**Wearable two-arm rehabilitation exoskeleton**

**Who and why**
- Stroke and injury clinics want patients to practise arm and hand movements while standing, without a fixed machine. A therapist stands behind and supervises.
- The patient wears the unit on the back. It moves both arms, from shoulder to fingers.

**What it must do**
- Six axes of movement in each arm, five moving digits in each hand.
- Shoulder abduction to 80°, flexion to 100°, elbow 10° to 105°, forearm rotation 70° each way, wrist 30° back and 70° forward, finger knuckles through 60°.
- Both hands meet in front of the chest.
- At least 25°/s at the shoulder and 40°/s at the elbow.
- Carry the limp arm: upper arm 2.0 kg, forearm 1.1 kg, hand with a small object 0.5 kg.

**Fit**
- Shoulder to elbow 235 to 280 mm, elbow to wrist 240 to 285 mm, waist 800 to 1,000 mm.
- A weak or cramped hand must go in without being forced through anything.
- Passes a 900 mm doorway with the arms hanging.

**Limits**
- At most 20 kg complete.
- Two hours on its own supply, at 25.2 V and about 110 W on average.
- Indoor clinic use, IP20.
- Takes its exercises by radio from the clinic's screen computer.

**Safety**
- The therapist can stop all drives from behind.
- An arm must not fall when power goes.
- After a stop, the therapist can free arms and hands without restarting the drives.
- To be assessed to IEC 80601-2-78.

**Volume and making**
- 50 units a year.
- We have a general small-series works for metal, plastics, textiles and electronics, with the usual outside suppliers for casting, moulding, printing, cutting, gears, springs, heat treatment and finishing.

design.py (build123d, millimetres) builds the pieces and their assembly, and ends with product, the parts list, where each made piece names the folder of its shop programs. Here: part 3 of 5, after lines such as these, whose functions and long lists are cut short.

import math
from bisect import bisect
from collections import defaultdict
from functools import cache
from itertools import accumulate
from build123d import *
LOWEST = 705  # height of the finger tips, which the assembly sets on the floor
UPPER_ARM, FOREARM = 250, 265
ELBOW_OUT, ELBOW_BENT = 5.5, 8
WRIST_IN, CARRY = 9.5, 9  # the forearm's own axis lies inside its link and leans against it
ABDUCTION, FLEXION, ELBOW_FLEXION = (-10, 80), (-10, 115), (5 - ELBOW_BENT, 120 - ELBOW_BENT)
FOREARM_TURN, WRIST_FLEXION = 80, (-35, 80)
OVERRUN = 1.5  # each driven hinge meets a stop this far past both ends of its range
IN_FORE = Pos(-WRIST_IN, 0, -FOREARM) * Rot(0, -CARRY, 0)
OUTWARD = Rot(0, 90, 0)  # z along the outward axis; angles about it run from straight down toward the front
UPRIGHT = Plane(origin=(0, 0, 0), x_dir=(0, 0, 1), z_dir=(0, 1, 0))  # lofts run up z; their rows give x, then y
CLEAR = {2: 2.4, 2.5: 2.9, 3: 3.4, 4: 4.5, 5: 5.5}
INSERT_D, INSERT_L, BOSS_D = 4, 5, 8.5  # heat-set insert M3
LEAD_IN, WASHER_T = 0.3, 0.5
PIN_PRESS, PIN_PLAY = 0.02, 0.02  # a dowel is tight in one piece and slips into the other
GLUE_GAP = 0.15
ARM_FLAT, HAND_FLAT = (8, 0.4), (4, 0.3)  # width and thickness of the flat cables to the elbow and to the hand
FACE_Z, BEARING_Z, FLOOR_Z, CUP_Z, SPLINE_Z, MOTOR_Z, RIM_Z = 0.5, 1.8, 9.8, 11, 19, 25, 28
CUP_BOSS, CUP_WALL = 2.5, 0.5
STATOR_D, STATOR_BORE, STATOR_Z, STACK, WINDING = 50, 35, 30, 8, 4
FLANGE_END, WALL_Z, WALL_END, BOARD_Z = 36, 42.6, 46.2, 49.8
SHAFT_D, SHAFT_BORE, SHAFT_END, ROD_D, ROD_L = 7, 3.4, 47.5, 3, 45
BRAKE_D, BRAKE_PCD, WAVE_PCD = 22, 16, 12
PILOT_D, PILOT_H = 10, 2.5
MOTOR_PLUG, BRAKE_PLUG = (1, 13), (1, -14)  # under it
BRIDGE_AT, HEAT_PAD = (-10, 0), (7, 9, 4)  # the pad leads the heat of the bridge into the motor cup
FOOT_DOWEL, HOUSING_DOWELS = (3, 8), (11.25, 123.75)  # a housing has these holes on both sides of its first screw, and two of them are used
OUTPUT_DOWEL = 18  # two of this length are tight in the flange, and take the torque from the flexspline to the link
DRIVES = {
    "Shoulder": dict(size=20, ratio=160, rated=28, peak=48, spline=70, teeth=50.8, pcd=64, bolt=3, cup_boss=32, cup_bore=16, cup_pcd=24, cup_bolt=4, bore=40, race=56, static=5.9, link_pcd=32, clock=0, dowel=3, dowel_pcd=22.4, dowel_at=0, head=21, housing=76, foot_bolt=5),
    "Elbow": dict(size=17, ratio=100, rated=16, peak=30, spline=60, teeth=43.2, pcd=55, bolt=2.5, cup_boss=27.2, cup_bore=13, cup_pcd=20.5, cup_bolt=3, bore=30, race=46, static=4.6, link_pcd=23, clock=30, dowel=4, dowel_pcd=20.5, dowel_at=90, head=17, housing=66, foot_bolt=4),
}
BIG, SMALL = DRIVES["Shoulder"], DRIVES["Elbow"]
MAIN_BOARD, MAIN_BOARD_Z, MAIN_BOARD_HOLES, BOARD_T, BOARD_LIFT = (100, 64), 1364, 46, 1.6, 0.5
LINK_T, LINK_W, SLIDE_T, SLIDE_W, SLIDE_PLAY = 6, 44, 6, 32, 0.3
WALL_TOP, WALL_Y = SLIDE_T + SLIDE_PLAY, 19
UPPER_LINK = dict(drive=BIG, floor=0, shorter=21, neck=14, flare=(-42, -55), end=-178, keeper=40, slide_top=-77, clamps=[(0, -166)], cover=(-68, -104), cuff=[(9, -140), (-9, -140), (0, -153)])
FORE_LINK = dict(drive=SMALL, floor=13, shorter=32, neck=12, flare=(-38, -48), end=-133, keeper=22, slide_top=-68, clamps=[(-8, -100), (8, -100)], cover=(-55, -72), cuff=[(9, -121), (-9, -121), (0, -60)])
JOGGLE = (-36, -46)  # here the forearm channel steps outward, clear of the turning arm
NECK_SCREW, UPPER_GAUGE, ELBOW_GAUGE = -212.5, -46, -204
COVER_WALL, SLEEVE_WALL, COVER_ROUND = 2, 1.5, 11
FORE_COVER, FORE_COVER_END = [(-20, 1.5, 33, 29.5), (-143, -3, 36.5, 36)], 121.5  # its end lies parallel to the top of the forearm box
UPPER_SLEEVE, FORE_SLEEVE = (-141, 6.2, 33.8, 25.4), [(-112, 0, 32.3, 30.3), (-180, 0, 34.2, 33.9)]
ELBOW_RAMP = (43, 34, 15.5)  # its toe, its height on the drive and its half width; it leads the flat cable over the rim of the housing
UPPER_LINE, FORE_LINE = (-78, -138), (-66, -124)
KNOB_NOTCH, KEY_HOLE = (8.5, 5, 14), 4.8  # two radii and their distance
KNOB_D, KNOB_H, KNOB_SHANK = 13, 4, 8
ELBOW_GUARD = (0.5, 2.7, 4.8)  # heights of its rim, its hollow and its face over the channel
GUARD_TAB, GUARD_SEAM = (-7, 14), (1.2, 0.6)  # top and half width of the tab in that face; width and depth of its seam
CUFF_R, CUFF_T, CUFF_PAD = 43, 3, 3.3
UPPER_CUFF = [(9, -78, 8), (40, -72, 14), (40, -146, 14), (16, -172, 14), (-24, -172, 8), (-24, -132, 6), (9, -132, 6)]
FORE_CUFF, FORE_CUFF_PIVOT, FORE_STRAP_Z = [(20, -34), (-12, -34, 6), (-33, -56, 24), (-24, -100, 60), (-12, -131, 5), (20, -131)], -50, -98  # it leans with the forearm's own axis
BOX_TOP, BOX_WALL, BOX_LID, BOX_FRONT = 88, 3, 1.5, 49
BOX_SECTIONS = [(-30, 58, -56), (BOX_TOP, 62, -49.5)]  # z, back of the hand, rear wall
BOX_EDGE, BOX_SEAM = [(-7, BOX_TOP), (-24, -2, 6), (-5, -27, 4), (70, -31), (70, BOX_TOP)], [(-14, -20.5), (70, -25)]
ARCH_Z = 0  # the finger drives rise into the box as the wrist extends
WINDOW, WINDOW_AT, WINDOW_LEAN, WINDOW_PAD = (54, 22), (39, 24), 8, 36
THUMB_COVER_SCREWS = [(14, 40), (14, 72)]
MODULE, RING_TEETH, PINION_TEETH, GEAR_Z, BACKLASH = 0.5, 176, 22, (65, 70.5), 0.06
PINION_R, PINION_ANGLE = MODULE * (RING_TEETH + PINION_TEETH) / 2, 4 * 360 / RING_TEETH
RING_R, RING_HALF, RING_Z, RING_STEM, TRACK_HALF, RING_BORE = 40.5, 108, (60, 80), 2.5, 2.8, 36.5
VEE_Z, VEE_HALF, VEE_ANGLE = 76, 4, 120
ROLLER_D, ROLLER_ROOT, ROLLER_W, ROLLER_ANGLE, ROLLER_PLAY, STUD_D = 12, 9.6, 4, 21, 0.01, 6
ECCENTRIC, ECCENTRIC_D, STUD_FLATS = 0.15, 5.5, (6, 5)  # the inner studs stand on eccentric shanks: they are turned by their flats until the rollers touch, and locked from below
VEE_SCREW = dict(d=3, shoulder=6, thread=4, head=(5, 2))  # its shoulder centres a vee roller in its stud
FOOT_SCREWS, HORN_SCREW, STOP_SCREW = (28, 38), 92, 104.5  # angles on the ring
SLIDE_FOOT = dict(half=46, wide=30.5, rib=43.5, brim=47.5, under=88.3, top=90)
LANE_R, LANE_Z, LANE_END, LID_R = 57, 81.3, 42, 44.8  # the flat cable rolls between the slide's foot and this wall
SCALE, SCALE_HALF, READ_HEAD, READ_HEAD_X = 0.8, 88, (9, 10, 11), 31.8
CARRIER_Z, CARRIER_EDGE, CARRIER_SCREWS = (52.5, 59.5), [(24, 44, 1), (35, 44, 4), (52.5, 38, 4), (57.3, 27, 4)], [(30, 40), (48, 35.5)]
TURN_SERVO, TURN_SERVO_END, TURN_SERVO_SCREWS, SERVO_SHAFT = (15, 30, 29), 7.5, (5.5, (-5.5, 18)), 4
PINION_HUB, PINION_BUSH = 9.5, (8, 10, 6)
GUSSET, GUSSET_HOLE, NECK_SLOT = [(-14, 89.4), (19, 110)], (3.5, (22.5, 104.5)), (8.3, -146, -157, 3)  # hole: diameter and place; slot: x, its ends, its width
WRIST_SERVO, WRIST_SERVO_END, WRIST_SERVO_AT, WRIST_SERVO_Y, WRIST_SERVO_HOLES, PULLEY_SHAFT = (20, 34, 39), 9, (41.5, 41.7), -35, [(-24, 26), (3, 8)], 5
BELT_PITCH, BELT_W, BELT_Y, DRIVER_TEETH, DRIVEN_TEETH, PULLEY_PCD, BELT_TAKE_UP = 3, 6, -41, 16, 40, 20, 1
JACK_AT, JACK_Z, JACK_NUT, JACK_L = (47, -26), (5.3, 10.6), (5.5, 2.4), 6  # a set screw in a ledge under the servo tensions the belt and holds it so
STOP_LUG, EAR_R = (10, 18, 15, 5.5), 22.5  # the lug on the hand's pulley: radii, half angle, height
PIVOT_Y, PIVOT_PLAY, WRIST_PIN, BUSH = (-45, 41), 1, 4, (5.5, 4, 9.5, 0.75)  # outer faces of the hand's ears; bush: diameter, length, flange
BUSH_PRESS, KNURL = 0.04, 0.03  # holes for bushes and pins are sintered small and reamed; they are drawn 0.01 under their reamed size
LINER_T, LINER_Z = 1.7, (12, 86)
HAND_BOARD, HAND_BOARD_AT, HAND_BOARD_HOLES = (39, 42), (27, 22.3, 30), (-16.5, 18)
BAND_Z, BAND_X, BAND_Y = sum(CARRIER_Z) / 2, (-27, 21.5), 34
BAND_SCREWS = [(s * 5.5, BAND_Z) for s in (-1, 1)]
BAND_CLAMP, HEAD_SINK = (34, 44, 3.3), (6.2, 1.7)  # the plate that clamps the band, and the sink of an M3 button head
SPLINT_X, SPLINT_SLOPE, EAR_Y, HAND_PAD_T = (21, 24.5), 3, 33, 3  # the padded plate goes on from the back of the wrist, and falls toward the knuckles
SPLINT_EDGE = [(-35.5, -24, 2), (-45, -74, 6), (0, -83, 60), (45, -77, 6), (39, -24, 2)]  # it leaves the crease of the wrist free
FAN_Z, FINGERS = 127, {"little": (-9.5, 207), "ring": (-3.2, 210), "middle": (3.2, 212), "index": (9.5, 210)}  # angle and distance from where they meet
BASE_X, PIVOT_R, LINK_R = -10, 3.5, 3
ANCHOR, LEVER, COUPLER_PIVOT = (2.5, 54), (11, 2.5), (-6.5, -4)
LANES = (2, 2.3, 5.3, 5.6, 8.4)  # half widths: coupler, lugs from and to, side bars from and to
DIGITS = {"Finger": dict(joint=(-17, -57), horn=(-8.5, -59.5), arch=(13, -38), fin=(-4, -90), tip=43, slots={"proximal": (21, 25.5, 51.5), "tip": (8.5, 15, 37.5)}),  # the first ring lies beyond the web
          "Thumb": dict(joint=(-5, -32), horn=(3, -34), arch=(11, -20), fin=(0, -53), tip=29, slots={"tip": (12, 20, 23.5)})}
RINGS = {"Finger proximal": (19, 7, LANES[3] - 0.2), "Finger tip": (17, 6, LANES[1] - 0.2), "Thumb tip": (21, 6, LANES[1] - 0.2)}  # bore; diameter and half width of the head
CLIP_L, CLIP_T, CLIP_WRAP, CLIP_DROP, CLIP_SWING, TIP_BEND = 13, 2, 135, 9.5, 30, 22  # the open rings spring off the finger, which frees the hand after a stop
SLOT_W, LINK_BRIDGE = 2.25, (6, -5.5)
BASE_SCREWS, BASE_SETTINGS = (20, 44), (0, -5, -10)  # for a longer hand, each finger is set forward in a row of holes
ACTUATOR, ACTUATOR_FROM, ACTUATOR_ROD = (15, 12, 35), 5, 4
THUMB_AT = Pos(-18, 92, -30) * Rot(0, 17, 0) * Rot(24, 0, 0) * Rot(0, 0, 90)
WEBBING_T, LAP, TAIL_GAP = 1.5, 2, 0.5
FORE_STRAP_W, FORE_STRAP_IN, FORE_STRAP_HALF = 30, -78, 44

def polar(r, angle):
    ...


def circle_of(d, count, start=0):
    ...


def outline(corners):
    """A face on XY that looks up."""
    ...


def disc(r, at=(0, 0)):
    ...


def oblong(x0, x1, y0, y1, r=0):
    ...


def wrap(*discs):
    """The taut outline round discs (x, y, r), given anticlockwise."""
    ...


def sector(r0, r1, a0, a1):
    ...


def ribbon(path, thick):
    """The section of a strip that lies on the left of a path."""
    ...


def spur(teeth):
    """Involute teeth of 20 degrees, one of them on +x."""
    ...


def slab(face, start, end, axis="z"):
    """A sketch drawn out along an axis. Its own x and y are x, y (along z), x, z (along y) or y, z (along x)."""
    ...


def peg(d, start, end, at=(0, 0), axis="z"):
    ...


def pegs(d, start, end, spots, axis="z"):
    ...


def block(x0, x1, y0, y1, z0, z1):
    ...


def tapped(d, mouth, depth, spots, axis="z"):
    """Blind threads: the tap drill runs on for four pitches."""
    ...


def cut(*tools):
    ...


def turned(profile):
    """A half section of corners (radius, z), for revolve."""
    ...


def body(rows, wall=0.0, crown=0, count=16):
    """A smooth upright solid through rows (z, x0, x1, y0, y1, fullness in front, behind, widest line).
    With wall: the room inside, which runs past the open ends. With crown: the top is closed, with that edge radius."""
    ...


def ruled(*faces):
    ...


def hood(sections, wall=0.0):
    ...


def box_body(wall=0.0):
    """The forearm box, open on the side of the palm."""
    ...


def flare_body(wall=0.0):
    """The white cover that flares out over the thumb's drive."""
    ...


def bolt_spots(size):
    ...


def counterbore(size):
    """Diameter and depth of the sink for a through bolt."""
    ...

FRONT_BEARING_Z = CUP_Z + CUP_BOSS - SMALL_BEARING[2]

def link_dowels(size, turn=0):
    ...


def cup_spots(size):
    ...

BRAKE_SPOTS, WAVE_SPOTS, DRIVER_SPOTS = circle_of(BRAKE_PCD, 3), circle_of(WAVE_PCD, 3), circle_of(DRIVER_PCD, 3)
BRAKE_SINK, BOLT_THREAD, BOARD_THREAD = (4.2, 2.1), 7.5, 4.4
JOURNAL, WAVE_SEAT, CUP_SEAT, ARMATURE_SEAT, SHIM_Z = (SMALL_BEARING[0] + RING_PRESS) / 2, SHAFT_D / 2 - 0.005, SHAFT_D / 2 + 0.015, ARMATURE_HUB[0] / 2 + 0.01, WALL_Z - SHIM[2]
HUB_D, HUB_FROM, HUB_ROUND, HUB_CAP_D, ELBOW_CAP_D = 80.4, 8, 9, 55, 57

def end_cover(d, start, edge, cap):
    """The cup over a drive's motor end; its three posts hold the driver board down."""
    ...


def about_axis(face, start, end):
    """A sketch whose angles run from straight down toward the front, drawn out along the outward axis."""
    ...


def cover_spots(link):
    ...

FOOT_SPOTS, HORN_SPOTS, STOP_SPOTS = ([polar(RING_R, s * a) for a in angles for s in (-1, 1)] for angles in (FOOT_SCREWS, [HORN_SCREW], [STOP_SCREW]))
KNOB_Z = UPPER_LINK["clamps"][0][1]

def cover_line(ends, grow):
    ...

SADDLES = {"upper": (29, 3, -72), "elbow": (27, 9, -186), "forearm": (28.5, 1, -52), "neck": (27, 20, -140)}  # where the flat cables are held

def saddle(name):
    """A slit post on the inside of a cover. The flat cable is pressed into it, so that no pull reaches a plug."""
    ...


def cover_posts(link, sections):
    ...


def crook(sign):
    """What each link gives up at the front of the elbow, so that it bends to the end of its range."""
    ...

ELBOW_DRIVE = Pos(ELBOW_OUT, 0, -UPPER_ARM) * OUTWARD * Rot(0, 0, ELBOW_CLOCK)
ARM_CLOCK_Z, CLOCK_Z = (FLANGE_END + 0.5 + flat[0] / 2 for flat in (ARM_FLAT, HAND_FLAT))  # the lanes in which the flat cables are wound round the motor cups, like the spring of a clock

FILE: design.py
@cache
def make_elbow_cover():
    top, inner, outer, half = UPPER_SLEEVE
    sections, axis, d, shank = [(top, inner, outer, half), (-UPPER_ARM + 10, inner, outer, half)], Pos(ELBOW_OUT, 0, -UPPER_ARM), SMALL["housing"], KNOB_SHANK / 2 + 0.5
    (toe, high, wide), face, way, y = ELBOW_RAMP, outer - ELBOW_OUT, ARM_FLAT[0] / 2 + 0.5, SADDLES["elbow"][1]
    with BuildPart() as cover:
        add([hood(sections), axis * slab(outline([(face - 1, toe), (face, toe), (high, d / 2), (high, 25), (face - 1, 25)]), -wide, wide, "y")])
        cut(hood(sections, SLEEVE_WALL), axis * crook(1), axis * about_axis(disc(d / 2 + 0.3), -5, RIM_Z + 0.3), axis * about_axis(disc(d / 2 - 1), RIM_Z, 60))
        add(ELBOW_DRIVE * end_cover(d, RIM_Z + 0.3, 3.5, ELBOW_CAP_D))
        add([peg(8, SLIDE_T, outer - 1, (0, NECK_SCREW), "x"), saddle("elbow") & hood(sections, SLEEVE_WALL / 2)])
        cut(axis * slab(outline([(RIM_Z - 3, toe - 3), (RIM_Z + 1.8, d / 2), (RIM_Z + 1.8, 26), (RIM_Z - 3, 26)]), y - way, y + way, "y"))  # the cable's ways in and out
        cut(axis * about_axis(sector(28, 36, ELBOW_FLEXION[0] + ELBOW_BENT - 6, ELBOW_FLEXION[1] + ELBOW_BENT + 6), FLANGE_END, 2 * CLOCK_Z - FLANGE_END))
        cut(peg(INSERT_D, SLIDE_T, SLIDE_T + INSERT_L + 3, (0, NECK_SCREW), "x"), slab(wrap((0, KNOB_Z - UPPER_LINK["shorter"], shank), (0, top + 10, shank)), 20, 50, "x"))
    return cover.part


@cache
def make_elbow_guard():
    """The smooth inner face of the elbow, over its screws and stops. Its plug sits in the pilot hole of the forearm channel."""
    r, plug, (rim, room, face) = SMALL["housing"] / 2, PILOT_D / 2 - 0.1, ELBOW_GUARD
    (top, half), (wide, deep) = GUARD_TAB, GUARD_SEAM
    with BuildPart() as guard:
        revolve(turned([(0, -3), (plug - 0.5, -3), (plug, -2.5), (plug, 0), (7, 0), (7, room), (r - 1.2, room), (r - 1.2, rim), (r, rim), (r, face, 2), (0, face)]), Axis.Z)
        cut(slab((oblong(-2 * r, top, -half, half, 2) - oblong(-2 * r, top - wide, wide - half, half - wide, 0.8)).face(), face - deep, face) & peg(2 * r - 4, 0, face))
    return guard.part


@cache
def make_forearm_cover():
    top = FORE_LINK["floor"] + WALL_TOP
    tongue = lambda grow: ruled(*(Pos(0, 0, z) * oblong(24, x, -half, half) for z, x, half in ((-28, CLOCK_Z + grow + 1, 3 * grow), (-54, FORE_COVER[0][2] + grow - 3.6, grow - 1))))
    with BuildPart() as cover:
        add([hood(FORE_COVER), tongue(4)])
        cut(hood(FORE_COVER, COVER_WALL), tongue(2.5))
        add([*cover_posts(FORE_LINK, FORE_COVER), saddle("forearm") & hood(FORE_COVER, COVER_WALL / 4)])
        cut(about_axis(disc(SMALL["housing"] / 2 + 0.8), -10, 60), crook(-1), IN_FORE * block(0, 80, -50, 50, 80, FORE_COVER_END))
        cut(pegs(INSERT_D, top, top + INSERT_L + 2, cover_spots(FORE_LINK), "x"), cover_line(FORE_LINE, GLUE_GAP), pegs(KEY_HOLE, 25, 50, FORE_LINK["clamps"], "x"))
    return cover.part

@cache
def make_forearm_neck():
    """The sleeve over the slide, with two horns that lie on the ring."""
    (toe, peak), rim, side = GUSSET, BOX_TOP + 0.4, FORE_SLEEVE[1][3]
    horn = slab(sector(RING_BORE, LID_R - 0.6, SLIDE_FOOT["half"] + 1, RING_HALF), RING_Z[1], peak[1]) & slab(outline([(toe[0], RING_Z[1]), toe, peak, (peak[0], toe[1]), (40, toe[1]), (40, RING_Z[1])]), 0, 50, "y")
    web = slab(outline([(12, rim), (12, peak[1] - 5), peak, (32, peak[1]), (29, rim)]), side - 3.2, side - 1.4, "y")
    web -= peg(GUSSET_HOLE[0], 0, side, GUSSET_HOLE[1], "y")
    with BuildPart() as neck:
        add(hood(FORE_SLEEVE))
        cut(hood(FORE_SLEEVE, SLEEVE_WALL), IN_FORE * block(0, 80, -50, 50, 60, rim))
        add([IN_FORE * piece for one in (horn, web) for piece in (one, one.mirror(Plane.XZ))] + [saddle("neck") & hood(FORE_SLEEVE, SLEEVE_WALL / 2)])
        cut([IN_FORE * hole for hole in [peg(2 * RING_BORE, 80, peak[1] + 1), *pegs(CLEAR[2.5], RING_Z[1], 100, HORN_SPOTS), *pegs(5, SLIDE_FOOT["top"], 110, HORN_SPOTS)]])
        cut([slab(wrap((y, z - FORE_LINK["shorter"], KEY_HOLE / 2), (y, z, KEY_HOLE / 2)), 25, 50, "x") for y, z in FORE_LINK["clamps"]])
        cut(slab(wrap(*((NECK_SLOT[0], z, NECK_SLOT[3] / 2) for z in NECK_SLOT[1:3])), -40, 40, "y") - hood(FORE_SLEEVE, 0.6))
    return neck.part


def cuff_blank(seat, top, bottom, half, short=0):
    """A trough for the arm, with a flat pad toward the link."""
    centre = (seat - CUFF_PAD - CUFF_R + CUFF_T, 0)
    shell = disc(CUFF_R, centre) + oblong(seat - 8, seat, -half, half) - disc(CUFF_R - CUFF_T, centre)
    return slab(shell.face(), bottom, top) & block(centre[0] + short, 0, -60, 60, bottom, top)


@cache
def make_upper_cuff():
    with BuildPart() as cuff:
        add(cuff_blank(-LINK_T, -60, -180, 15, 12))
        add(slab(outline(UPPER_CUFF), -60, 0, "x"), mode=Mode.INTERSECT)
        cut(pegs(CLEAR[3], -30, 0, UPPER_LINK["cuff"], "x"), pegs(6.2, -30, -LINK_T - CUFF_PAD, UPPER_LINK["cuff"], "x"), pegs(7, -LINK_T - 2, 0, cover_spots(UPPER_LINK), "x"))
    return cuff.part


CUFF_LEAN = Pos(-LINK_T, 0, FORE_CUFF_PIVOT) * Rot(0, -CARRY, 0) * Pos(LINK_T, 0, -FORE_CUFF_PIVOT)
FORE_BACK = FORE_LINK["floor"] - LINK_T
CUFF_SCREW_L = (8, 8, 16)


def cuff_seat(length):
    return FORE_LINK["floor"] - 0.3 - length


@cache
def make_forearm_cuff():
    seat = -LINK_T - WEBBING_T
    with BuildPart() as cuff:
        add(CUFF_LEAN * cuff_blank(seat, -30, -150, 12))
        add([CUFF_LEAN * block(seat, 20, -13, 13, *ends) for ends in ((FORE_STRAP_Z + FORE_STRAP_W / 2 + 1, FORE_CUFF_PIVOT), (-131, FORE_STRAP_Z - FORE_STRAP_W / 2 - 0.5))])
        add(CUFF_LEAN * slab(outline(FORE_CUFF), -60, 60, "y"), mode=Mode.INTERSECT)
        cut(block(FORE_BACK, 40, -60, 60, -150, 0), block(-LINK_T - 0.3, 40, -60, 60, JOGGLE[1] - 0.5, 0))
        cut(pegs(CLEAR[3], -30, FORE_BACK, FORE_LINK["cuff"], "x"), [peg(6.2, -30, cuff_seat(length), at, "x") for at, length in zip(FORE_LINK["cuff"], CUFF_SCREW_L)])
    return cuff.part


# ======== Forearm rotation and wrist

VEE_SLOPE = math.tan(math.radians(90 - VEE_ANGLE / 2))
VEE_FOOT, VEE_CREST, GEAR_TIP = (VEE_HALF - RING_STEM) / VEE_SLOPE, VEE_HALF - 0.2 * VEE_SLOPE, MODULE * (RING_TEETH + 2) / 2
RING_FLANK = [(RING_STEM, RING_Z[1]), (RING_STEM, VEE_Z + VEE_FOOT), (VEE_CREST, VEE_Z + 0.2), (VEE_CREST, VEE_Z - 0.2), (RING_STEM, VEE_Z - VEE_FOOT), (RING_STEM, GEAR_Z[1])]
RING_PROFILE = ([(RING_R + r, z) for r, z in RING_FLANK] + [(GEAR_TIP, GEAR_Z[1]), (GEAR_TIP, GEAR_Z[0]), (RING_R + TRACK_HALF, GEAR_Z[0]), (RING_R + TRACK_HALF, RING_Z[0]), (RING_R - TRACK_HALF, RING_Z[0]), (RING_R - TRACK_HALF, GEAR_Z[1])]
                + [(RING_R - r, z) for r, z in RING_FLANK[::-1]])
RING_THREAD = 7
ROLLER_SPOTS = [polar(RING_R + side * (TRACK_HALF + ROLLER_D / 2 + ROLLER_PLAY), s * ROLLER_ANGLE) for side in (-1, 1) for s in (-1, 1)]
STUD_FOOT, STUD_COLLAR, STUD_TOP = CARRIER_Z[0] + 0.3, RING_Z[0] + ROLLER_W, VEE_Z - ROLLER_W / 2
ECCENTRIC_SHANK, ECCENTRIC_TOP = ECCENTRIC_D - 0.01, CARRIER_Z[1] + 0.2
STUD_PROFILE = [(0, STUD_FOOT), (STUD_D / 2 - 0.5, STUD_FOOT), (STUD_D / 2, STUD_FOOT + 0.5), (STUD_D / 2, STUD_COLLAR), (3.5, STUD_COLLAR), (3.5, STUD_TOP - 0.5), (2.5, STUD_TOP - 0.5), (2.5, STUD_TOP), (0, STUD_TOP)]
STUD_PILOT, STUD_THREAD = VEE_SCREW["shoulder"] - ROLLER_W + 0.5, 6
INNER_ANGLES = [s * (ROLLER_ANGLE + 90) for s in (-1, 1)]  # half way through its setting, an eccentric points along the ring
ECCENTRIC_SPOTS = [(x + u, y + v) for (x, y), (u, v) in zip(ROLLER_SPOTS, (polar(ECCENTRIC, a) for a in INNER_ANGLES))]
PINION_AT = polar(PINION_R, PINION_ANGLE)
PINION_Z, PINION_TIP = (CARRIER_Z[0] + 0.5, CARRIER_Z[1] + 0.3), MODULE * (PINION_TEETH + 2) / 2  # the ends of its journal
PINION_SET_Z = (PINION_Z[1] + GEAR_Z[0]) / 2
PINION_JOURNAL = PINION_BUSH[0] - 0.02  # f7
PINION_PROFILE = [(SERVO_SHAFT / 2, PINION_Z[0]), (PINION_JOURNAL / 2 - LEAD_IN, PINION_Z[0]), (PINION_JOURNAL / 2, PINION_Z[0] + LEAD_IN), (PINION_JOURNAL / 2, PINION_Z[1]), (PINION_HUB / 2, PINION_Z[1]),
                  (PINION_HUB / 2, GEAR_Z[0]), (PINION_TIP, GEAR_Z[0]), (PINION_TIP, GEAR_Z[1]), (SERVO_SHAFT / 2, GEAR_Z[1])]
TURN_SERVO_HOLES = [(along, s * TURN_SERVO_SCREWS[0]) for along in TURN_SERVO_SCREWS[1] for s in (-1, 1)]
TURN_SERVO_SPOTS = [(PINION_AT[0] + TURN_SERVO_SCREWS[0], PINION_AT[1] + along) for along in TURN_SERVO_SCREWS[1]]
READ_HEAD_HOLES = [(2.5, s * 3) for s in (-1, 1)]
READ_HEAD_SPOTS, READ_HEAD_LEAD = [(READ_HEAD_X + x, y) for x, y in READ_HEAD_HOLES], (READ_HEAD_X - 2, 0)
CARRIER_SPOTS, CARRIER_T = [(x, s * y) for x, y in CARRIER_SCREWS for s in (-1, 1)], CARRIER_Z[1] - CARRIER_Z[0]
CARRIER_FLAT = Pos(0, 0, sum(CARRIER_Z) / 2)
CARRIER_HOLES = [(STUD_D - PIN_PRESS, ROLLER_SPOTS[2:]), (ECCENTRIC_D, ECCENTRIC_SPOTS), (PINION_BUSH[1], [PINION_AT]), (CLEAR[3], CARRIER_SPOTS), (CLEAR[2], TURN_SERVO_SPOTS), (2, READ_HEAD_SPOTS), (4.5, [READ_HEAD_LEAD])]
BAND_THREAD = 7.5


@cache
def make_track_ring():
    """Vee and flat track lie 14 apart, so that the two rows of rollers hold the hand against tipping."""
    with BuildPart() as ring:
        revolve(Rot(0, 0, -RING_HALF) * turned(RING_PROFILE), Axis.Z, 2 * RING_HALF)
        cut(slab((disc(GEAR_TIP + 1) - spur(RING_TEETH)).face(), *GEAR_Z))
        cut(tapped(2.5, RING_Z[1], -RING_THREAD, FOOT_SPOTS + HORN_SPOTS), tapped(2.5, RING_Z[0], RING_THREAD, STOP_SPOTS))
    return ring.part


@cache
def make_ring_scale():
    with BuildPart() as tape:
        add(slab(sector(RING_R - TRACK_HALF - SCALE, RING_R - TRACK_HALF - 0.03, -SCALE_HALF, SCALE_HALF), *GEAR_Z))
    return tape.part


@cache
def make_read_head():
    long, wide, high = READ_HEAD
    with BuildPart() as head:
        extrude(oblong(-long / 2, long / 2, -wide / 2, wide / 2, 1), high)
        cut(pegs(CLEAR[2], 0, high, READ_HEAD_HOLES))
    return head.part


def carrier_outline():
    """The heads of the ring's stop screws run in the two slots, and stop at their ends."""
    r, end = 3, STOP_SCREW - FOREARM_TURN - OVERRUN + math.degrees((3 - HEADS["ISO4762"][2.5][0] / 2) / RING_R)
    slot = (sector(RING_R - r, RING_R + r, end, 70) + disc(r, polar(RING_R, end))).face()
    return (outline([*CARRIER_EDGE, *((x, -y, edge) for x, y, edge in CARRIER_EDGE[::-1])]) - [slot, slot.mirror(Plane.XZ)]).face()


@cache
def make_carrier():
    with BuildPart() as carrier:
        add(slab(carrier_outline(), -CARRIER_T / 2, CARRIER_T / 2))
        cut(*(pegs(d, -CARRIER_T, CARRIER_T, spots) for d, spots in CARRIER_HOLES), tapped(3, CARRIER_EDGE[0][0], BAND_THREAD, [(y, 0) for y, _ in BAND_SCREWS], "x"))
    return carrier.part


@cache
def make_roller_stud():
    with BuildPart() as stud:
        revolve(turned(STUD_PROFILE), Axis.Z)
        cut(peg(VEE_SCREW["d"], STUD_TOP - STUD_PILOT, STUD_TOP), tapped(2, STUD_TOP - STUD_PILOT, -VEE_SCREW["thread"], [(0, 0)]))
    return stud.part


@cache
def make_eccentric_stud():
    """The shank lies off the axis toward +x."""
    (across, high), shank = STUD_FLATS, (ECCENTRIC, 0)
    with BuildPart() as stud:
        add(make_roller_stud())
        cut(slab((disc(STUD_D) - disc(ECCENTRIC_SHANK / 2, shank)).face(), STUD_FOOT, ECCENTRIC_TOP))
        cut(tapped(3, STUD_FOOT, STUD_THREAD, [shank]), [block(-STUD_D, STUD_D, s * across / 2, s * STUD_D, STUD_TOP - high, STUD_TOP) for s in (-1, 1)])
    return stud.part


@cache
def make_vee_screw():
    r, long, (head, high) = VEE_SCREW["d"] / 2 - 0.005, VEE_SCREW["shoulder"], VEE_SCREW["head"]
    tip = -long - VEE_SCREW["thread"]
    with BuildPart() as screw:
        revolve(turned([(0, tip), (0.8, tip), (1, tip + 0.2), (1, -long), (r, -long), (r, 0), (head / 2, 0), (head / 2, high - 0.2), (head / 2 - 0.2, high), (0, high)]), Axis.Z)
        cut(slab(outline(circle_of(2.3, 6)), 0.6, high))
    return screw.part


@cache
def make_pinion():
    with BuildPart() as pinion:
        revolve(turned(PINION_PROFILE), Axis.Z)
        cut(slab((disc(PINION_TIP + 1) - spur(PINION_TEETH)).face(), *GEAR_Z), peg(3, 0, PINION_HUB, (0, PINION_SET_Z), "x"))
    return pinion.part


@cache
def make_vee_roller():
    half, r, lip = ROLLER_W / 2, ROLLER_D / 2, ROLLER_ROOT / 2 + (ROLLER_W / 2 - 0.2) * VEE_SLOPE
    with BuildPart() as roller:
        revolve(turned([(1.5, -half), (r, -half), (lip, 0.2 - half), (ROLLER_ROOT / 2, 0), (lip, half - 0.2), (r, half), (1.5, half)]), Axis.Z)
    return roller.part


@cache
def make_turn_servo_case():
    wide, long, high = TURN_SERVO
    with BuildPart() as case:
        extrude(oblong(-TURN_SERVO_END, long - TURN_SERVO_END, -wide / 2, wide / 2, 2), high)
        cut(peg(SERVO_SHAFT + 0.06, 0, 10), pegs(2, 0, 6, TURN_SERVO_HOLES))
    return case.part


@cache
def make_servo_shaft(d, out):
    """The output of a bus servo, with a flat on +x."""
    with BuildPart() as shaft:
        add(peg(d - 0.02, -out, 10))
        cut(block(d / 2 - 0.5, d, -d, d, -out, -1))
    return shaft.part


WRIST_SERVO_FRAME = Pos(WRIST_SERVO_AT[0], WRIST_SERVO_Y, WRIST_SERVO_AT[1]) * UPRIGHT.location
WRIST_SERVO_SPOTS = [(WRIST_SERVO_Y + up, WRIST_SERVO_AT[1] + along) for along, up in WRIST_SERVO_HOLES]
SERVO_BACK = WRIST_SERVO_AT[0] + WRIST_SERVO[0] / 2
SERVO_SEAT, SERVO_FOOT, NUT_Z = SERVO_BACK + 4, WRIST_SERVO_AT[1] + WRIST_SERVO_END - WRIST_SERVO[2], JACK_Z[1] - JACK_NUT[1] - 0.1
SERVO_PADS = [(a[0], b[1]) for a, b in (WRIST_SERVO_SPOTS, WRIST_SERVO_SPOTS[::-1])]


@cache
def make_wrist_servo_case():
    wide, high, long = WRIST_SERVO
    with BuildPart() as case:
        extrude(oblong(WRIST_SERVO_END - long, WRIST_SERVO_END, -wide / 2, wide / 2, 3), high)
        cut(peg(PULLEY_SHAFT + 0.06, 0, 10), [hole for s in (-1, 1) for hole in pegs(2.5, s * wide / 2, s * (wide / 2 - 7), WRIST_SERVO_HOLES, "y")])
    return case.part


PULLEY_SPOTS, EAR_SPOTS = circle_of(PULLEY_PCD, 6, 150), circle_of(PULLEY_PCD, 3, 60)  # the pulley's own x points down the hand; it has three pilot holes for the right hand and three for the left


def pulley_r(teeth):
    """Over the teeth of a 3GT pulley."""
    return teeth * BELT_PITCH / math.tau - 0.38


def pulley(teeth, bore):
    r, half = pulley_r(teeth), BELT_W / 2 + 0.3
    lip = BELT_W / 2 + 1
    with BuildPart() as wheel:
        revolve(turned([(bore / 2, -lip), (r + 1.6, -lip), (r + 1.6, -half), (r, -half), (r, half), (r + 1.6, half), (r + 1.6, lip), (bore / 2, lip)]), Axis.Z)
        cut([Rot(0, 0, k * 360 / teeth) * slab(wrap((r - 0.35, 0, 0.9), (r + 0.9, 0, 1.35)), -half, half) for k in range(teeth)])  # flared grooves, 1.25 deep
    return wheel.part


@cache
def make_servo_pulley():
    with BuildPart() as wheel:
        add(pulley(DRIVER_TEETH, PULLEY_SHAFT + 0.02))
        add(block(2.01, 3, -2, 2, -BELT_W / 2 - 1, BELT_W / 2 + 1))  # D bore
    return wheel.part


@cache
def make_hand_pulley():
    with BuildPart() as wheel:
        add(pulley(DRIVEN_TEETH, BUSH[0] - BUSH_PRESS))
        add(slab(sector(*STOP_LUG[:2], -STOP_LUG[2], STOP_LUG[2]), BELT_W / 2 + 1, BELT_W / 2 + 1 + STOP_LUG[3]))
        cut(pegs(2.2, -BELT_W, BELT_W, PULLEY_SPOTS))
    return wheel.part


@cache
def make_timing_belt():
    loop = lambda out: wrap((0, 0, pulley_r(DRIVEN_TEETH) + out), (*WRIST_SERVO_AT, pulley_r(DRIVER_TEETH) + out))
    with BuildPart() as belt:
        add(slab((loop(1.3) - loop(0.03)).face(), -BELT_W / 2, BELT_W / 2, "y"))
    return belt.part


@cache
def make_bush():
    d, long, flange, thick = BUSH
    with BuildPart() as bush:
        revolve(turned([(WRIST_PIN / 2 + 0.02, thick - long), (d / 2, thick - long), (d / 2, 0), (flange / 2, 0), (flange / 2, thick), (WRIST_PIN / 2 + 0.02, thick)]), Axis.Z)
    return bush.part


HAND_BOARD_FRAME = Pos(HAND_BOARD_AT) * OUTWARD
HAND_BOARD_SPOTS = [(HAND_BOARD_HOLES[0], s * HAND_BOARD_HOLES[1]) for s in (-1, 1)]


@cache
def make_hand_board():
    with BuildPart() as board:
        extrude(oblong(-HAND_BOARD[0] / 2, HAND_BOARD[0] / 2, -HAND_BOARD[1] / 2, HAND_BOARD[1] / 2, 2), BOARD_T)
        cut(pegs(2.4, 0, BOARD_T, HAND_BOARD_SPOTS))
    return board.part


REAR_SLOPE = (BOX_SECTIONS[1][2] - BOX_SECTIONS[0][2]) / (BOX_SECTIONS[1][0] - BOX_SECTIONS[0][0])
WINDOW_FRAME = Pos(WINDOW_AT[0], BOX_SECTIONS[0][2] + (WINDOW_AT[1] - BOX_SECTIONS[0][0]) * REAR_SLOPE, WINDOW_AT[1]) * Rot(90 - math.degrees(math.atan(REAR_SLOPE)), 0, 0) * Rot(0, 0, 90 - WINDOW_LEAN)
STOP_BLOCK = (270 - WRIST_FLEXION[0] + OVERRUN + STOP_LUG[2], 630 - WRIST_FLEXION[1] - OVERRUN - STOP_LUG[2])  # the lug of the hand's pulley meets its two ends


def window_shape(grow, long=WINDOW[0]):
    r, end = WINDOW[1] / 2, (WINDOW[0] - WINDOW[1]) / 2
    return wrap((end - long + 2 * r, 0, r + grow), (end, 0, r + grow))


def take_up(d):
    """Slots in which the jack screw pushes the wrist servo up."""
    return [wrap((y, z - BELT_TAKE_UP, d / 2), (y, z + BELT_TAKE_UP, d / 2)) for y, z in WRIST_SERVO_SPOTS]


@cache
def make_forearm_box():
    (rear, front), lid, shelf = PIVOT_Y, BOX_TOP - BOX_LID, CARRIER_Z[1]
    posts = [slab(wrap((x, y, BOSS_D / 2), (x + 20 * (x > 40), y * (1.5 if x < 40 else 1), BOSS_D / 2)), shelf, shelf + 9) for x, y in CARRIER_SPOTS]
    lane = [slab(sector(LANE_R, 70, -LANE_END - 6, LANE_END - 2), LANE_Z, lid), slab(sector(LID_R, 70, -LANE_END - 6, LANE_END - 2), LANE_Z - 1, LANE_Z)]
    ledge = [slab(oblong(JACK_AT[0] - 5.2, 70, JACK_AT[1] - 6.5, JACK_AT[1] + 6.5, 3), *JACK_Z), block(SERVO_BACK + 0.5, 70, JACK_AT[1] - 6.5, JACK_AT[1] + 6.5, JACK_Z[0], SERVO_FOOT + 4)]
    with BuildPart() as box:
        add(box_body())
        cut(box_body(BOX_WALL) & block(-60, 70, -70, 70, -40, lid), slab(ribbon(BOX_SEAM, 0.8), -70, 0, "y") - box_body(0.6))
        add([peg(13, rear - PIVOT_PLAY, rear - 7, axis="y"), peg(13, front + PIVOT_PLAY, BOX_FRONT, axis="y"), slab(sector(STOP_LUG[0] - 1, STOP_LUG[1] + 1, *STOP_BLOCK), rear - PIVOT_PLAY, rear - 8, "y")])
        add([post & box_body(BOX_WALL / 2) for post in [*pegs(12, SERVO_BACK, 70, WRIST_SERVO_SPOTS + SERVO_PADS, "x"), *posts, *lane, *ledge]])
        add([*pegs(7, BOX_FRONT - 1, BOX_FRONT - 4.5, THUMB_COVER_SCREWS, "y"), WINDOW_FRAME * slab(window_shape(1.5), -4.2, -2)])
        add(slab(outline(BOX_EDGE), -70, 70, "y"), mode=Mode.INTERSECT)
        cut(peg(2 * LID_R, shelf, BOX_TOP), slab(oblong(-43, 70, -50, ARCH_Z, 8), 9, 70, "x"), block(-40, 70, 0, 70, -50, -11))
        cut(WINDOW_FRAME * slab(window_shape(0), -3, 1), WINDOW_FRAME * slab(window_shape(-1.5), -5, 0))
        cut(peg(WRIST_PIN - BUSH_PRESS, -70, 70, axis="y"), pegs(INSERT_D, shelf, shelf + INSERT_L + 2, CARRIER_SPOTS), pegs(1.7, BOX_FRONT, BOX_FRONT - 6, THUMB_COVER_SCREWS, "y"))
        cut([slab(slot, SERVO_BACK, 70, "x") for slot in take_up(CLEAR[2.5])], [slab(slot, SERVO_SEAT, 70, "x") for slot in take_up(6.4)])
        cut(peg(CLEAR[3], *JACK_Z, JACK_AT), slab(Pos(JACK_AT) * outline(circle_of((JACK_NUT[0] + 0.2) / math.cos(math.pi / 6), 6)), NUT_Z, JACK_Z[1]))
    return box.part


@cache
def make_window_panel():
    """Closes the window through which the belt is slipped on and its tension is felt."""
    with BuildPart() as panel:
        add([slab(window_shape(-0.25), -3, -2), slab(window_shape(-1.5, WINDOW_PAD), -2, -0.8)])
    return panel.part


@cache
def make_liner():
    """Parts the wrist from rollers, board and belt."""
    (low, high), face, side = LINER_Z, BAND_X[1], BELT_Y + BELT_W / 2 + 1.7
    round_belt = lambda grow: wrap((0, 0, EAR_R + 0.5 + grow), (*WRIST_SERVO_AT, 11.5 + grow))
    zone = outline([(-19, low - 4), (face + LINER_T, low), (face + LINER_T, CARRIER_Z[0]), (-12, CARRIER_Z[0])])
    with BuildPart() as liner:
        add(block(face, face + LINER_T, side, BOX_FRONT - 5, low, CARRIER_Z[0] + 3))
        add([block(face, face + LINER_T, -30, 30, CARRIER_Z[0], high) & peg(2 * RING_BORE - 1, 0, high), block(face, 40, -30, 30, high - 1.5, high) & peg(2 * RING_BORE - 1, 0, high)])
        add([block(face, CARRIER_EDGE[0][0], -18, 18, CARRIER_Z[0] - 4, CARRIER_Z[1] - 0.5), block(face, HAND_BOARD_AT[0], 0, 1.7, low, CARRIER_Z[0] - 0.5), block(face, HAND_BOARD_AT[0], 12, 13.7, low, low + 3)])
        add([slab(((round_belt(1.5) - disc(EAR_R + 0.5)) & zone).face(), side, side + 1.5, "y"), slab(((round_belt(1.5) - round_belt(0)) & zone).face(), side, side - 11.5, "y")])
        add([HAND_BOARD_FRAME * post for post in pegs(5.5, face - HAND_BOARD_AT[0], 0, HAND_BOARD_SPOTS)])
        cut(pegs(CLEAR[3], face, 30, BAND_SCREWS, "x"), [HAND_BOARD_FRAME * hole for hole in pegs(1.7, -6, 0, HAND_BOARD_SPOTS)])
    return liner.part


@cache
def make_thumb_cover():
    with BuildPart() as cover:
        add(flare_body())
        cut(flare_body(COVER_WALL))
        add([post & flare_body(COVER_WALL / 2) for post in pegs(8, BOX_FRONT, 120, THUMB_COVER_SCREWS, "y")])
        cut(slab(outline([(-10, -40), (-10, 100), (6, 100), (12, 30, 80), (30, ARCH_Z), (52, -22, 20), (70, -12, 30), (130, -14), (130, -40)]), -60, 80, "x"))
        cut(slab(outline([(-60, -40), (-60, 100), (-1, 100), (3, 2, 20), (-14, -16, 20), (-14, -40)]), -20, 130, "y"), block(-60, 10, -20, BOX_FRONT + 0.3, -40, 100))
        cut(pegs(2.5, BOX_FRONT, 130, THUMB_COVER_SCREWS, "y"), pegs(5, BOX_FRONT + 1.5, 130, THUMB_COVER_SCREWS, "y"))
    return cover.part


# ======== Hand

SPLINT = Rot(0, SPLINT_SLOPE, 0)


def finger_frame(name):
    angle, distance = FINGERS[name]
    return SPLINT * Pos(SPLINT_X[1] - BASE_X, 0, FAN_Z) * Rot(angle, 0, 0) * Pos(0, 0, -distance)


def both_lanes(face, lanes):
    return [slab(face, s * lanes[0], s * lanes[1], "y") for s in (-1, 1)]


def pin_holes(d, spots):
    return pegs(d, -12, 12, spots, "y")


def digit_base():
    """Carries the knuckle, the coupler and the rear eye of the actuator."""
    wide, lugs = LANES[2], LANES[1:3]
    floor = outline([(BASE_X, 1), (BASE_X, ANCHOR[1] + 4), (-2, ANCHOR[1] + 4), (-2, ANCHOR[1] - 4), (-3.3, ANCHOR[1] - 5.5), (-3.3, 5), (BASE_X + 2, 1)])
    knuckle = wrap((0, 0, PIVOT_R), (BASE_X + 3, 9, 3), (*COUPLER_PIVOT, PIVOT_R))
    rear = wrap((*ANCHOR, PIVOT_R), (-4, ANCHOR[1], PIVOT_R + 0.4))
    return slab(floor, -wide, wide, "y").fuse(*both_lanes(knuckle, lugs), *both_lanes(rear, lugs)).cut(*pin_holes(RUN_FIT, [(0, 0)]), *pin_holes(PRESS_FIT, [COUPLER_PIVOT, ANCHOR]))


RUN_FIT, PRESS_FIT = 2.04, 1.97  # for 2 mm pins


@cache
def make_finger_base():
    with BuildPart() as base:
        add(digit_base())
        cut(pegs(INSERT_D, BASE_X, 0, [(0, z) for z in BASE_SCREWS], "x"))
    return base.part


def link_frame(kind, link):
    """At the pivot of a link, with -z along it."""
    x, z = DIGITS[kind]["joint"]
    return Rot(0, math.degrees(math.atan2(-x, -z)), 0) if link == "proximal" else Pos(x, 0, z) * Rot(0, TIP_BEND, 0)


def ring_slots(kind, link):
    """The ring's pin stops at their ends."""
    r, slot = SLOT_W / 2, DIGITS[kind]["slots"].get(link)
    return [link_frame(kind, link) * slab(wrap((0, 1.03 - r - slot[0], r), (0, r - 1.03 - slot[2], r)), -12, 12, "y")] if slot else []


@cache
def make_finger_ring(name):
    """An open ring that springs over the finger. Its origin is on its pin."""
    bore, head, half = RINGS[name]
    centre = Pos(-CLIP_DROP - bore / 2, 0)
    with BuildPart() as ring:
        add(slab(centre * sector(bore / 2, bore / 2 + CLIP_T, -CLIP_WRAP, CLIP_WRAP), -CLIP_L / 2, CLIP_L / 2))
        add([slab(outline([(0, 2.4), (0.8 - CLIP_DROP, 4), (0.8 - CLIP_DROP, -4), (0, -2.4)]), -LANES[0], LANES[0], "y"), peg(head, -half, half, axis="y")])
        cut(pin_holes(PRESS_FIT, [(0, 0)]))
    return ring.part


@cache
def make_proximal_link(kind):
    size = DIGITS[kind]
    side = (wrap((0, 0, PIVOT_R), (*size["joint"], PIVOT_R)) + wrap((0, 0, PIVOT_R), (size["joint"][0] / 4, size["joint"][1] / 4, 2), (*LINK_BRIDGE, 2.9), (*LEVER, PIVOT_R))).face()
    with BuildPart() as link:
        add(both_lanes(side, LANES[3:]))
        add([peg(2 * LINK_R, s * LANES[1], s * LANES[3], LEVER, "y") for s in (-1, 1)] + [peg(4, -LANES[3], LANES[3], LINK_BRIDGE, "y")])
        cut(pin_holes(PRESS_FIT, [(0, 0), LEVER, size["joint"]]), *ring_slots(kind, "proximal"))
    return link.part


@cache
def make_tip_link(kind):
    size = DIGITS[kind]
    (x, z), way = size["joint"], polar(size["tip"], 270 - TIP_BEND)
    corners = [(x, z, PIVOT_R), (x + way[0], z + way[1], PIVOT_R), (*size["fin"], 2.5), (*size["horn"], PIVOT_R)]
    with BuildPart() as link:
        for a, b in zip(corners, [*corners[1:], corners[0]]):
            add(both_lanes(wrap(a, b), LANES[1:3]))
        add(pegs(4, -LANES[1] - 1, LANES[1] + 1, [size["fin"], corners[1][:2]], "y"))
        cut(pin_holes(RUN_FIT, [size["joint"]]), pin_holes(PRESS_FIT, [size["horn"]]), *ring_slots(kind, "tip"))
    return link.part


@cache
def make_coupler(kind):
    size = DIGITS[kind]
    knee, (x, z) = (COUPLER_PIVOT[0] + 3, COUPLER_PIVOT[1] - 6.5), size["arch"]
    corners = [(*COUPLER_PIVOT, 2.4), (*knee, 2.6), (x, z, 4.4), (*size["horn"], 2.4)]  # deepest where the arch bends most
    with BuildPart() as link:
        add([slab(wrap(a, b), -LANES[0], LANES[0], "y") for a, b in zip(corners, corners[1:])])
        add(pegs(2 * LINK_R, -LANES[0], LANES[0], [COUPLER_PIVOT, size["horn"]], "y"))
        cut(pin_holes(RUN_FIT, [COUPLER_PIVOT, size["horn"]]))
    return link.part


ACTUATOR_SPAN = math.dist(ANCHOR, LEVER)
ACTUATOR_FRAME = Pos(ANCHOR[0], 0, ANCHOR[1]) * Rot(0, -math.degrees(math.asin((LEVER[0] - ANCHOR[0]) / ACTUATOR_SPAN)), 0)  # the rod runs out along -z


@cache
def make_actuator_case():
    high, wide, long = ACTUATOR
    with BuildPart() as case:
        add(slab(oblong(-high / 2 + 1.5, high / 2, -wide / 2, wide / 2, 2.5), -ACTUATOR_FROM - long, -ACTUATOR_FROM))
        add(slab(wrap((0, 0, LINK_R), (0, -ACTUATOR_FROM, LINK_R)), -LANES[0], LANES[0], "y"))
        cut(peg(ACTUATOR_ROD + 0.06, -ACTUATOR_FROM - long, 15 - ACTUATOR_SPAN + 16), pin_holes(RUN_FIT, [(0, 0)]))
    return case.part


@cache
def make_actuator_rod():
    with BuildPart() as rod:
        add([peg(ACTUATOR_ROD, 2 - ACTUATOR_SPAN, 29 - ACTUATOR_SPAN), peg(2 * LINK_R, -LANES[0], LANES[0], (0, -ACTUATOR_SPAN), "y")])
        cut(pin_holes(RUN_FIT, [(0, -ACTUATOR_SPAN)]))
    return rod.part


SPLINT_SEAT, EAR_SEAT = SPLINT_X[0] + HEAD_SINK[1], -EAR_Y - 2.5  # no head stands proud toward the hand
HAND_PAD_FRAME = SPLINT * Pos(SPLINT_X[0] - HAND_PAD_T / 2, 0, 0) * Plane.YZ.location


def setting_slots(d, start, end):
    """Over each row of holes for a finger's base."""
    return [finger_frame(name) * slab(wrap(*((0, z + BASE_SETTINGS[k], d / 2) for k in (0, -1))), start, end, "x") for name in FINGERS for z in BASE_SCREWS]


@cache
def make_hand_plate():
    inner, outer = SPLINT_X
    pulley_face = BELT_Y + BELT_W / 2 + 1
    root, end = (SPLINT * Pos(outer - 4.5, PIVOT_Y[1] - 3, -44)).position, (THUMB_AT * Pos(BASE_X - 0.5, 0, 11)).position
    strut = Plane(origin=root, z_dir=end - root).location * slab(oblong(-4.5, 4.5, -3.5, 3.5, 2.5), 0, (end - root).length + 1.5)
    with BuildPart() as plate:
        add(SPLINT * slab(outline(SPLINT_EDGE), inner, outer, "x"))
        add(SPLINT * slab(wrap((0, 0, EAR_R), (outer - 4.2, -36, 4)), pulley_face, -EAR_Y, "y"))
        add(SPLINT * slab(wrap((0, 0, 7), (outer - 6.2, -45, 6), (outer - 4.2, -24, 4)), EAR_Y, PIVOT_Y[1], "y"))
        add([THUMB_AT * digit_base(), strut])
        cut(pegs(CLEAR[3], -40, -EAR_Y, EAR_SPOTS, "y"), pegs(6, EAR_SEAT, -EAR_Y, EAR_SPOTS, "y"), peg(BUSH[0] - BUSH_PRESS, EAR_Y, PIVOT_Y[1], axis="y"))
        cut([finger_frame(name) * hole for name in FINGERS for hole in pegs(CLEAR[3], BASE_X - 5, BASE_X, [(0, z + by) for z in BASE_SCREWS for by in BASE_SETTINGS], "x")])
        cut(setting_slots(HEAD_SINK[0], BASE_X - outer + inner, BASE_X - outer + SPLINT_SEAT))
    return plate.part


@cache
def make_hand_pad():
    """A key reaches the screws of the bases through its slots."""
    with BuildPart() as pad:
        add(slab((outline(SPLINT_EDGE) & oblong(0.3 - EAR_Y, EAR_Y - 0.3, -100, SPLINT_EDGE[0][1], 3)).face(), -HAND_PAD_T / 2, HAND_PAD_T / 2))
        cut([HAND_PAD_FRAME.inverse() * slot for slot in setting_slots(HEAD_SINK[0], BASE_X - 10, BASE_X)])
    return pad.part

# ======== Standard parts

HEADS = {"ISO4762": {2: (3.8, 2), 2.5: (4.5, 2.5), 3: (5.5, 3), 4: (7, 4), 5: (8.5, 5)}, "ISO7380": {3: (5.7, 1.65), 4: (7.6, 2.2), 5: (9.5, 2.75)}, "TAPPING": {2.2: (4.2, 1.83), 2.9: (5.5, 2.41)}}


@cache
def make_screw(kind, d, length):
    (across, high), r = HEADS[kind][d], d / 2
    crown = {"ISO4762": [(across / 2, high - 0.2), (across / 2 - 0.2, high)], "ISO7380": [(across / 2, 0.15 * high), (0.45 * across, 0.4 * high), (0.25 * across, high)], "TAPPING": [(across / 2, 0.55 * high), (across / 3, high)]}[kind]
    tip = [(0.2, -length), (r, 0.8 * d - length)] if kind == "TAPPING" else [(0.76 * r, -length), (r, 0.24 * r - length)]
    with BuildPart() as screw:
        revolve(turned([(0, -length), *tip, (r, 0), (across / 2, 0), *crown, (0, high)]), Axis.Z)
        cut(slab(outline(circle_of(d * (0.9 if kind == "ISO4762" else 0.7), 6)), 0.4 * high, high))
    return screw.part


@cache
def make_set_screw(d, length):
    with BuildPart() as screw:
        revolve(turned([(0, -length), (0.38 * d, -length), (d / 2, 0.12 * d - length), (d / 2, 0), (0, 0)]), Axis.Z)
        cut(slab(outline(circle_of(0.58 * d, 6)), -1.2, 0))
    return screw.part


@cache
def make_nut(d, flats, high):
    with BuildPart() as nut:
        extrude(outline(circle_of(flats / math.cos(math.pi / 6), 6)), high)
        cut(peg(d, 0, high))
    return nut.part


@cache
def make_clinch_nut():
    with BuildPart() as nut:
        revolve(turned([(2, -0.9), (2.7, -0.9), (2.7, 0), (3.95, 0), (3.95, 2), (2, 2)]), Axis.Z)
    return nut.part


@cache
def make_knurled_pin(d, length):
    """The knurl at its head end bites into one lug; its ribs are drawn as a plain band."""
    r, c, band = d / 2, d / 10, 1.1 * d
    with BuildPart() as pin:
        revolve(turned([(0, 0), (r - c, 0), (r, c), (r, length - band - 2 * c), (r + KNURL, length - band - c), (r + KNURL, length - c), (r - c, length), (0, length)]), Axis.Z)
    return pin.part


@cache
def make_dowel(d, length):
    r, c = d / 2, d / 10
    with BuildPart() as pin:
        revolve(turned([(0, 0), (r - c, 0), (r, c), (r, length - c), (r - c, length), (0, length)]), Axis.Z)
    return pin.part


# ======== Where each copy lies, what joins it, and the order in which it goes in

places, bodies = defaultdict(list), defaultdict(list, frame=[])
joins, joints, stops, loops, couples, springs, drives, cables, tools = ([] for _ in range(9))
X, Y, Z = Vector(1, 0, 0), Vector(0, 1, 0), Vector(0, 0, 1)
HERE, OVER = Location(), Rot(180, 0, 0)


class Bench:
    """A run of assembly steps on one side of the robot. Frames are those of the right side; the left side takes their mirror images."""

    def __init__(self, side="right"):
        self.side, self.sign, self.steps = side, 1 if side == "right" else -1, []

    def beside(self, side):
        """The same run of steps, on that side."""
        other = Bench(side)
        other.steps = self.steps
        return other

    def point(self, frame, at=(0, 0, 0)):
        p = (frame * Pos(at)).position
        return [self.sign * p.X, p.Y, p.Z - LOWEST]

    def way(self, frame, way):
        p = (frame * Pos(Vector(way).normalized())).position - frame.position
        return [self.sign * p.X, p.Y, p.Z]

    def axis(self, frame, way):
        return [self.sign * v for v in self.way(frame, way)]

    def body(self, name):
        return name if name in ("frame", "stop button") else f"{self.side} {name}"

    def hand(self, name):
        return f"{self.side.title()} {name}"

    def place(self, name, frame, body, flip=False):
        """flip: the piece is its own mirror image about its XY plane, and is turned over for the left side."""
        if self.sign < 0:
            p, x, z = frame.position, *((frame * Pos(v)).position - frame.position for v in (X, Z))
            frame = Plane(origin=(-p.X, p.Y, p.Z), x_dir=(-x.X, x.Y, x.Z), z_dir=(-z.X, z.Y, z.Z)).location * (OVER if flip else HERE)
        places[name].append(Pos(0, 0, -LOWEST) * frame)
        bodies[self.body(body)].append(f"{name}-{len(places[name])}")
        return f"{name}-{len(places[name])}"

    def step(self, copies, frame=None, way=Z, travel=0, **more):
        self.steps.append({"put": copies, **({"from": self.way(frame, way), "travel": travel} if travel else {}), **more})
        return copies

    def put(self, name, frame, body, way=Z, travel=0, flip=False, **joined):
        """One copy; way is in its own frame. joined names the join and the copy that it is made to."""
        copy = self.place(name, frame, body, flip)
        self.step([copy], frame, way, travel)
        joins.extend([copy, other, how] for how, other in joined.items())
        return copy

    def lay(self, name, frame, body, how, flip=False, **joined):
        """A strap, belt or strip that is wound or threaded in place."""
        copy = self.put(name, frame, body, flip=flip, **joined)
        self.steps[-1]["in_place"] = how
        return copy

    def each(self, name, frame, spots, z, body, travel=40, turn=HERE, **joined):
        """Screws, inserts or pins at spots of a frame; each comes in along its own axis."""
        copies = [self.place(name, frame * Pos(x, y, z) * turn, body) for x, y in spots]
        joins.extend([copy, other, how] for how, other in joined.items() for copy in copies)
        return self.step(copies, frame * turn, Z, travel)

    def bearing(self, name, frame, inner_body, outer_body, way=Z, travel=30):
        return self.step([self.place(f"{name} inner ring", frame, inner_body), self.place(f"{name} outer ring", frame, outer_body)], frame, way, travel)

    def mount(self, name, bench, frame, way, travel, **more):
        """What was built aside on another bench."""
        self.steps.append({"group": f"{self.side} {name}", "steps": bench.steps})
        self.step([f"@{self.side} {name}"], frame, way, travel, **more)

    def lined(self, name, frame, body, seat, spots, flip=False):
        """A bench with a printed piece on it and its heat-set inserts; seat looks out of their holes."""
        bench = Bench(self.side)
        piece = bench.put(name, frame, body, flip=flip)
        bench.each("Insert M3", seat, spots, 0, body, 8, press=piece)  # all inserts are melted in
        return bench, piece

    def joint(self, name, on, moves, frame, way, span=None, kind="hinge", **more):
        axis = self.axis(frame, way) if kind == "hinge" else self.way(frame, way)
        joints.append({"name": self.body(name), "type": kind, "on": self.body(on), "moves": self.body(moves), "at": self.point(frame), "axis": axis, **({"range": list(span)} if span else {}), **more})
        return self.body(name)

    def cable(self, d, *through):
        """through: (body, frame, point, direction)."""
        cables.append({"d": d, "finish": "light grey rubber", "through": [[self.body(body), self.point(frame, at), self.way(frame, way)] for body, frame, at, way in through]})

    def lead(self, cores, d, *through):
        """Single cores that lie side by side along one way."""
        for u, v in circle_of(d / math.sin(math.pi / cores), cores):
            across, run = Vector(1, 2, 3), []
            for body, frame, at, way in through:
                spot = frame * Pos(at)
                ahead = (spot * Pos(way)).position - spot.position
                across = ahead.cross(across).cross(ahead).normalized()
                run.append((body, HERE, spot.position + across * u + ahead.normalized().cross(across) * v, ahead))
            self.cable(d, *run)

    def on_board(self, x, y):
        """Both sides have the same boards, so that a plug doesn't lie at its mirror image."""
        return x, self.sign * y


def build_drive(side, kind, joint, fixed, output, case, flange, speed, dowels=HOUSING_DOWELS):
    """One joint drive on its own bench. case and flange are the frames of its housing and its output."""
    size, b, r, rotor = DRIVES[kind], Bench(side), Bench(side), f"{joint} rotor"
    housing = b.put(f"{kind} housing", case, fixed)
    b.bearing(f"{kind} bearing", case * Pos(0, 0, BEARING_Z), output, fixed)
    hub = b.put(f"{kind} flange", flange, output, -Z, 15)
    b.each(f"Dowel {size['dowel']}x{OUTPUT_DOWEL}", flange, link_dowels(size), CUP_Z + CUP_BOSS, output, 20, OVER, press=hub)
    b.put(f"{kind} spacer", case, fixed, Z, 25)
    b.put(f"{kind} bearing clamp", flange * Pos(0, 0, FLOOR_Z), output, Z, 25)
    flexspline = b.put(f"{kind} flexspline", flange, output, Z, 25)
    b.each(f"Cap screw M{size['cup_bolt']}x10, thread lock", flange, cup_spots(size), CUP_Z + CUP_BOSS, output, 30)  # class 12.9, tightened to 2 N m (M3) and 4.5 N m (M4)
    b.put(f"{kind} circular spline", case, fixed, Z, 15)
    cup = r.put("Rotor cup", case, rotor)
    shaft = r.put("Rotor shaft", case, rotor, Z, 25, press=cup)
    magnets = r.put("Rotor", case, rotor, Z, 15, glue=cup)
    r.put("Brake armature", case, rotor, Z, 25, press=shaft)
    r.put("Shim ring", case * Pos(0, 0, SHIM_Z), rotor, Z, 10)
    m, p = Bench(side), Bench(side)
    motor_cup = m.put(f"{kind} motor cup", case, fixed)
    stator = m.put("Stator", case, fixed, -Z, 20, glue=motor_cup)
    rear = m.bearing("Rotor bearing", case * Pos(0, 0, WALL_Z), rotor, fixed, -Z, 25)
    m.put("Brake", case, fixed, -Z, 25)
    m.each("Cap screw M2x6", case, BRAKE_SPOTS, WALL_END - BRAKE_SINK[1], fixed, 15)
    m.mount(rotor, r, case, -Z, 30)
    p.put("Shaft seal", case, fixed, -Z, 8, press=p.put("Partition", case, fixed, glue=motor_cup))
    m.mount(f"{joint} partition", p, case, -Z, 22)
    wave = m.put(f"{kind} wave generator", case, rotor, -Z, 20)
    m.each("Cap screw M2x10, thread lock", case, WAVE_SPOTS, SPLINE_Z, rotor, 20, OVER)
    m.put("Shim ring", case * Pos(0, 0, CUP_Z + CUP_BOSS), rotor, -Z, 10)
    front = m.bearing("Rotor bearing", flange * Pos(0, 0, FRONT_BEARING_Z), rotor, output, -Z, 10)
    b.mount(f"{joint} motor", m, case, Z, 30)
    b.each(f"Cap screw M{size['bolt']}x25", case, bolt_spots(size), FACE_Z + counterbore(size)[1], fixed, 35, OVER)
    b.put("Ring magnet", case, rotor, Z, 10, glue=shaft)
    rod = b.put("Sensor rod", flange * Pos(0, 0, SHAFT_END - ROD_L), output, Z, 50, press=hub)
    b.put("Sensor magnet", flange, output, Z, 10, glue=rod)
    b.put("Heat pad", case * Pos(BRIDGE_AT), fixed, Z, 10, glue=motor_cup)
    b.put("Driver board", case * Pos(0, 0, BOARD_Z), fixed, Z, 10)
    b.each("Dowel 3x8", case, [polar(size["pcd"] / 2, a) for a in dowels], FACE_Z + FOOT_DOWEL[1] / 2, fixed, 10, OVER, press=housing)
    joins.extend([ring[0], shaft, "press"] for ring in (front, rear))
    under = lambda x, y, *way: (fixed, case, (*b.on_board(x, y), BOARD_Z - 1.5), (*b.on_board(*way), 0))
    rising = lambda x, y, z: (fixed, case, (*b.on_board(x, y), z), Z)
    b.lead(3, 1, rising(-18.3, -0.5, STATOR_Z + STACK + WINDING), rising(-18.3, -0.5, WALL_Z + 1), under(-17.3, 5.5, 0.3, 1), under(-10, 14.5, 1, 0.3), under(MOTOR_PLUG[0] - 3, MOTOR_PLUG[1], 1, 0))
    b.lead(2, 0.6, (fixed, case, (-BRAKE_D / 2, 0, WALL_Z - 2.6), -X), rising(-15.5, -2, WALL_Z + 1), under(-16, -6.5, 0, -1), under(-10, -15.5, 1, -0.3), under(BRAKE_PLUG[0] - 2, BRAKE_PLUG[1], 1, 0))
    b.joint(rotor, fixed, rotor, case, Z)
    couples.append({"follows": b.body(rotor), "drive": b.body(joint), "ratio": -size["ratio"], "between": [wave, flexspline], "unit": True})
    drives.append({"joint": b.body(joint), "by": [stator, magnets], "rated": size["rated"], "peak": size["peak"], "speed": speed, "brake": True})
    return b
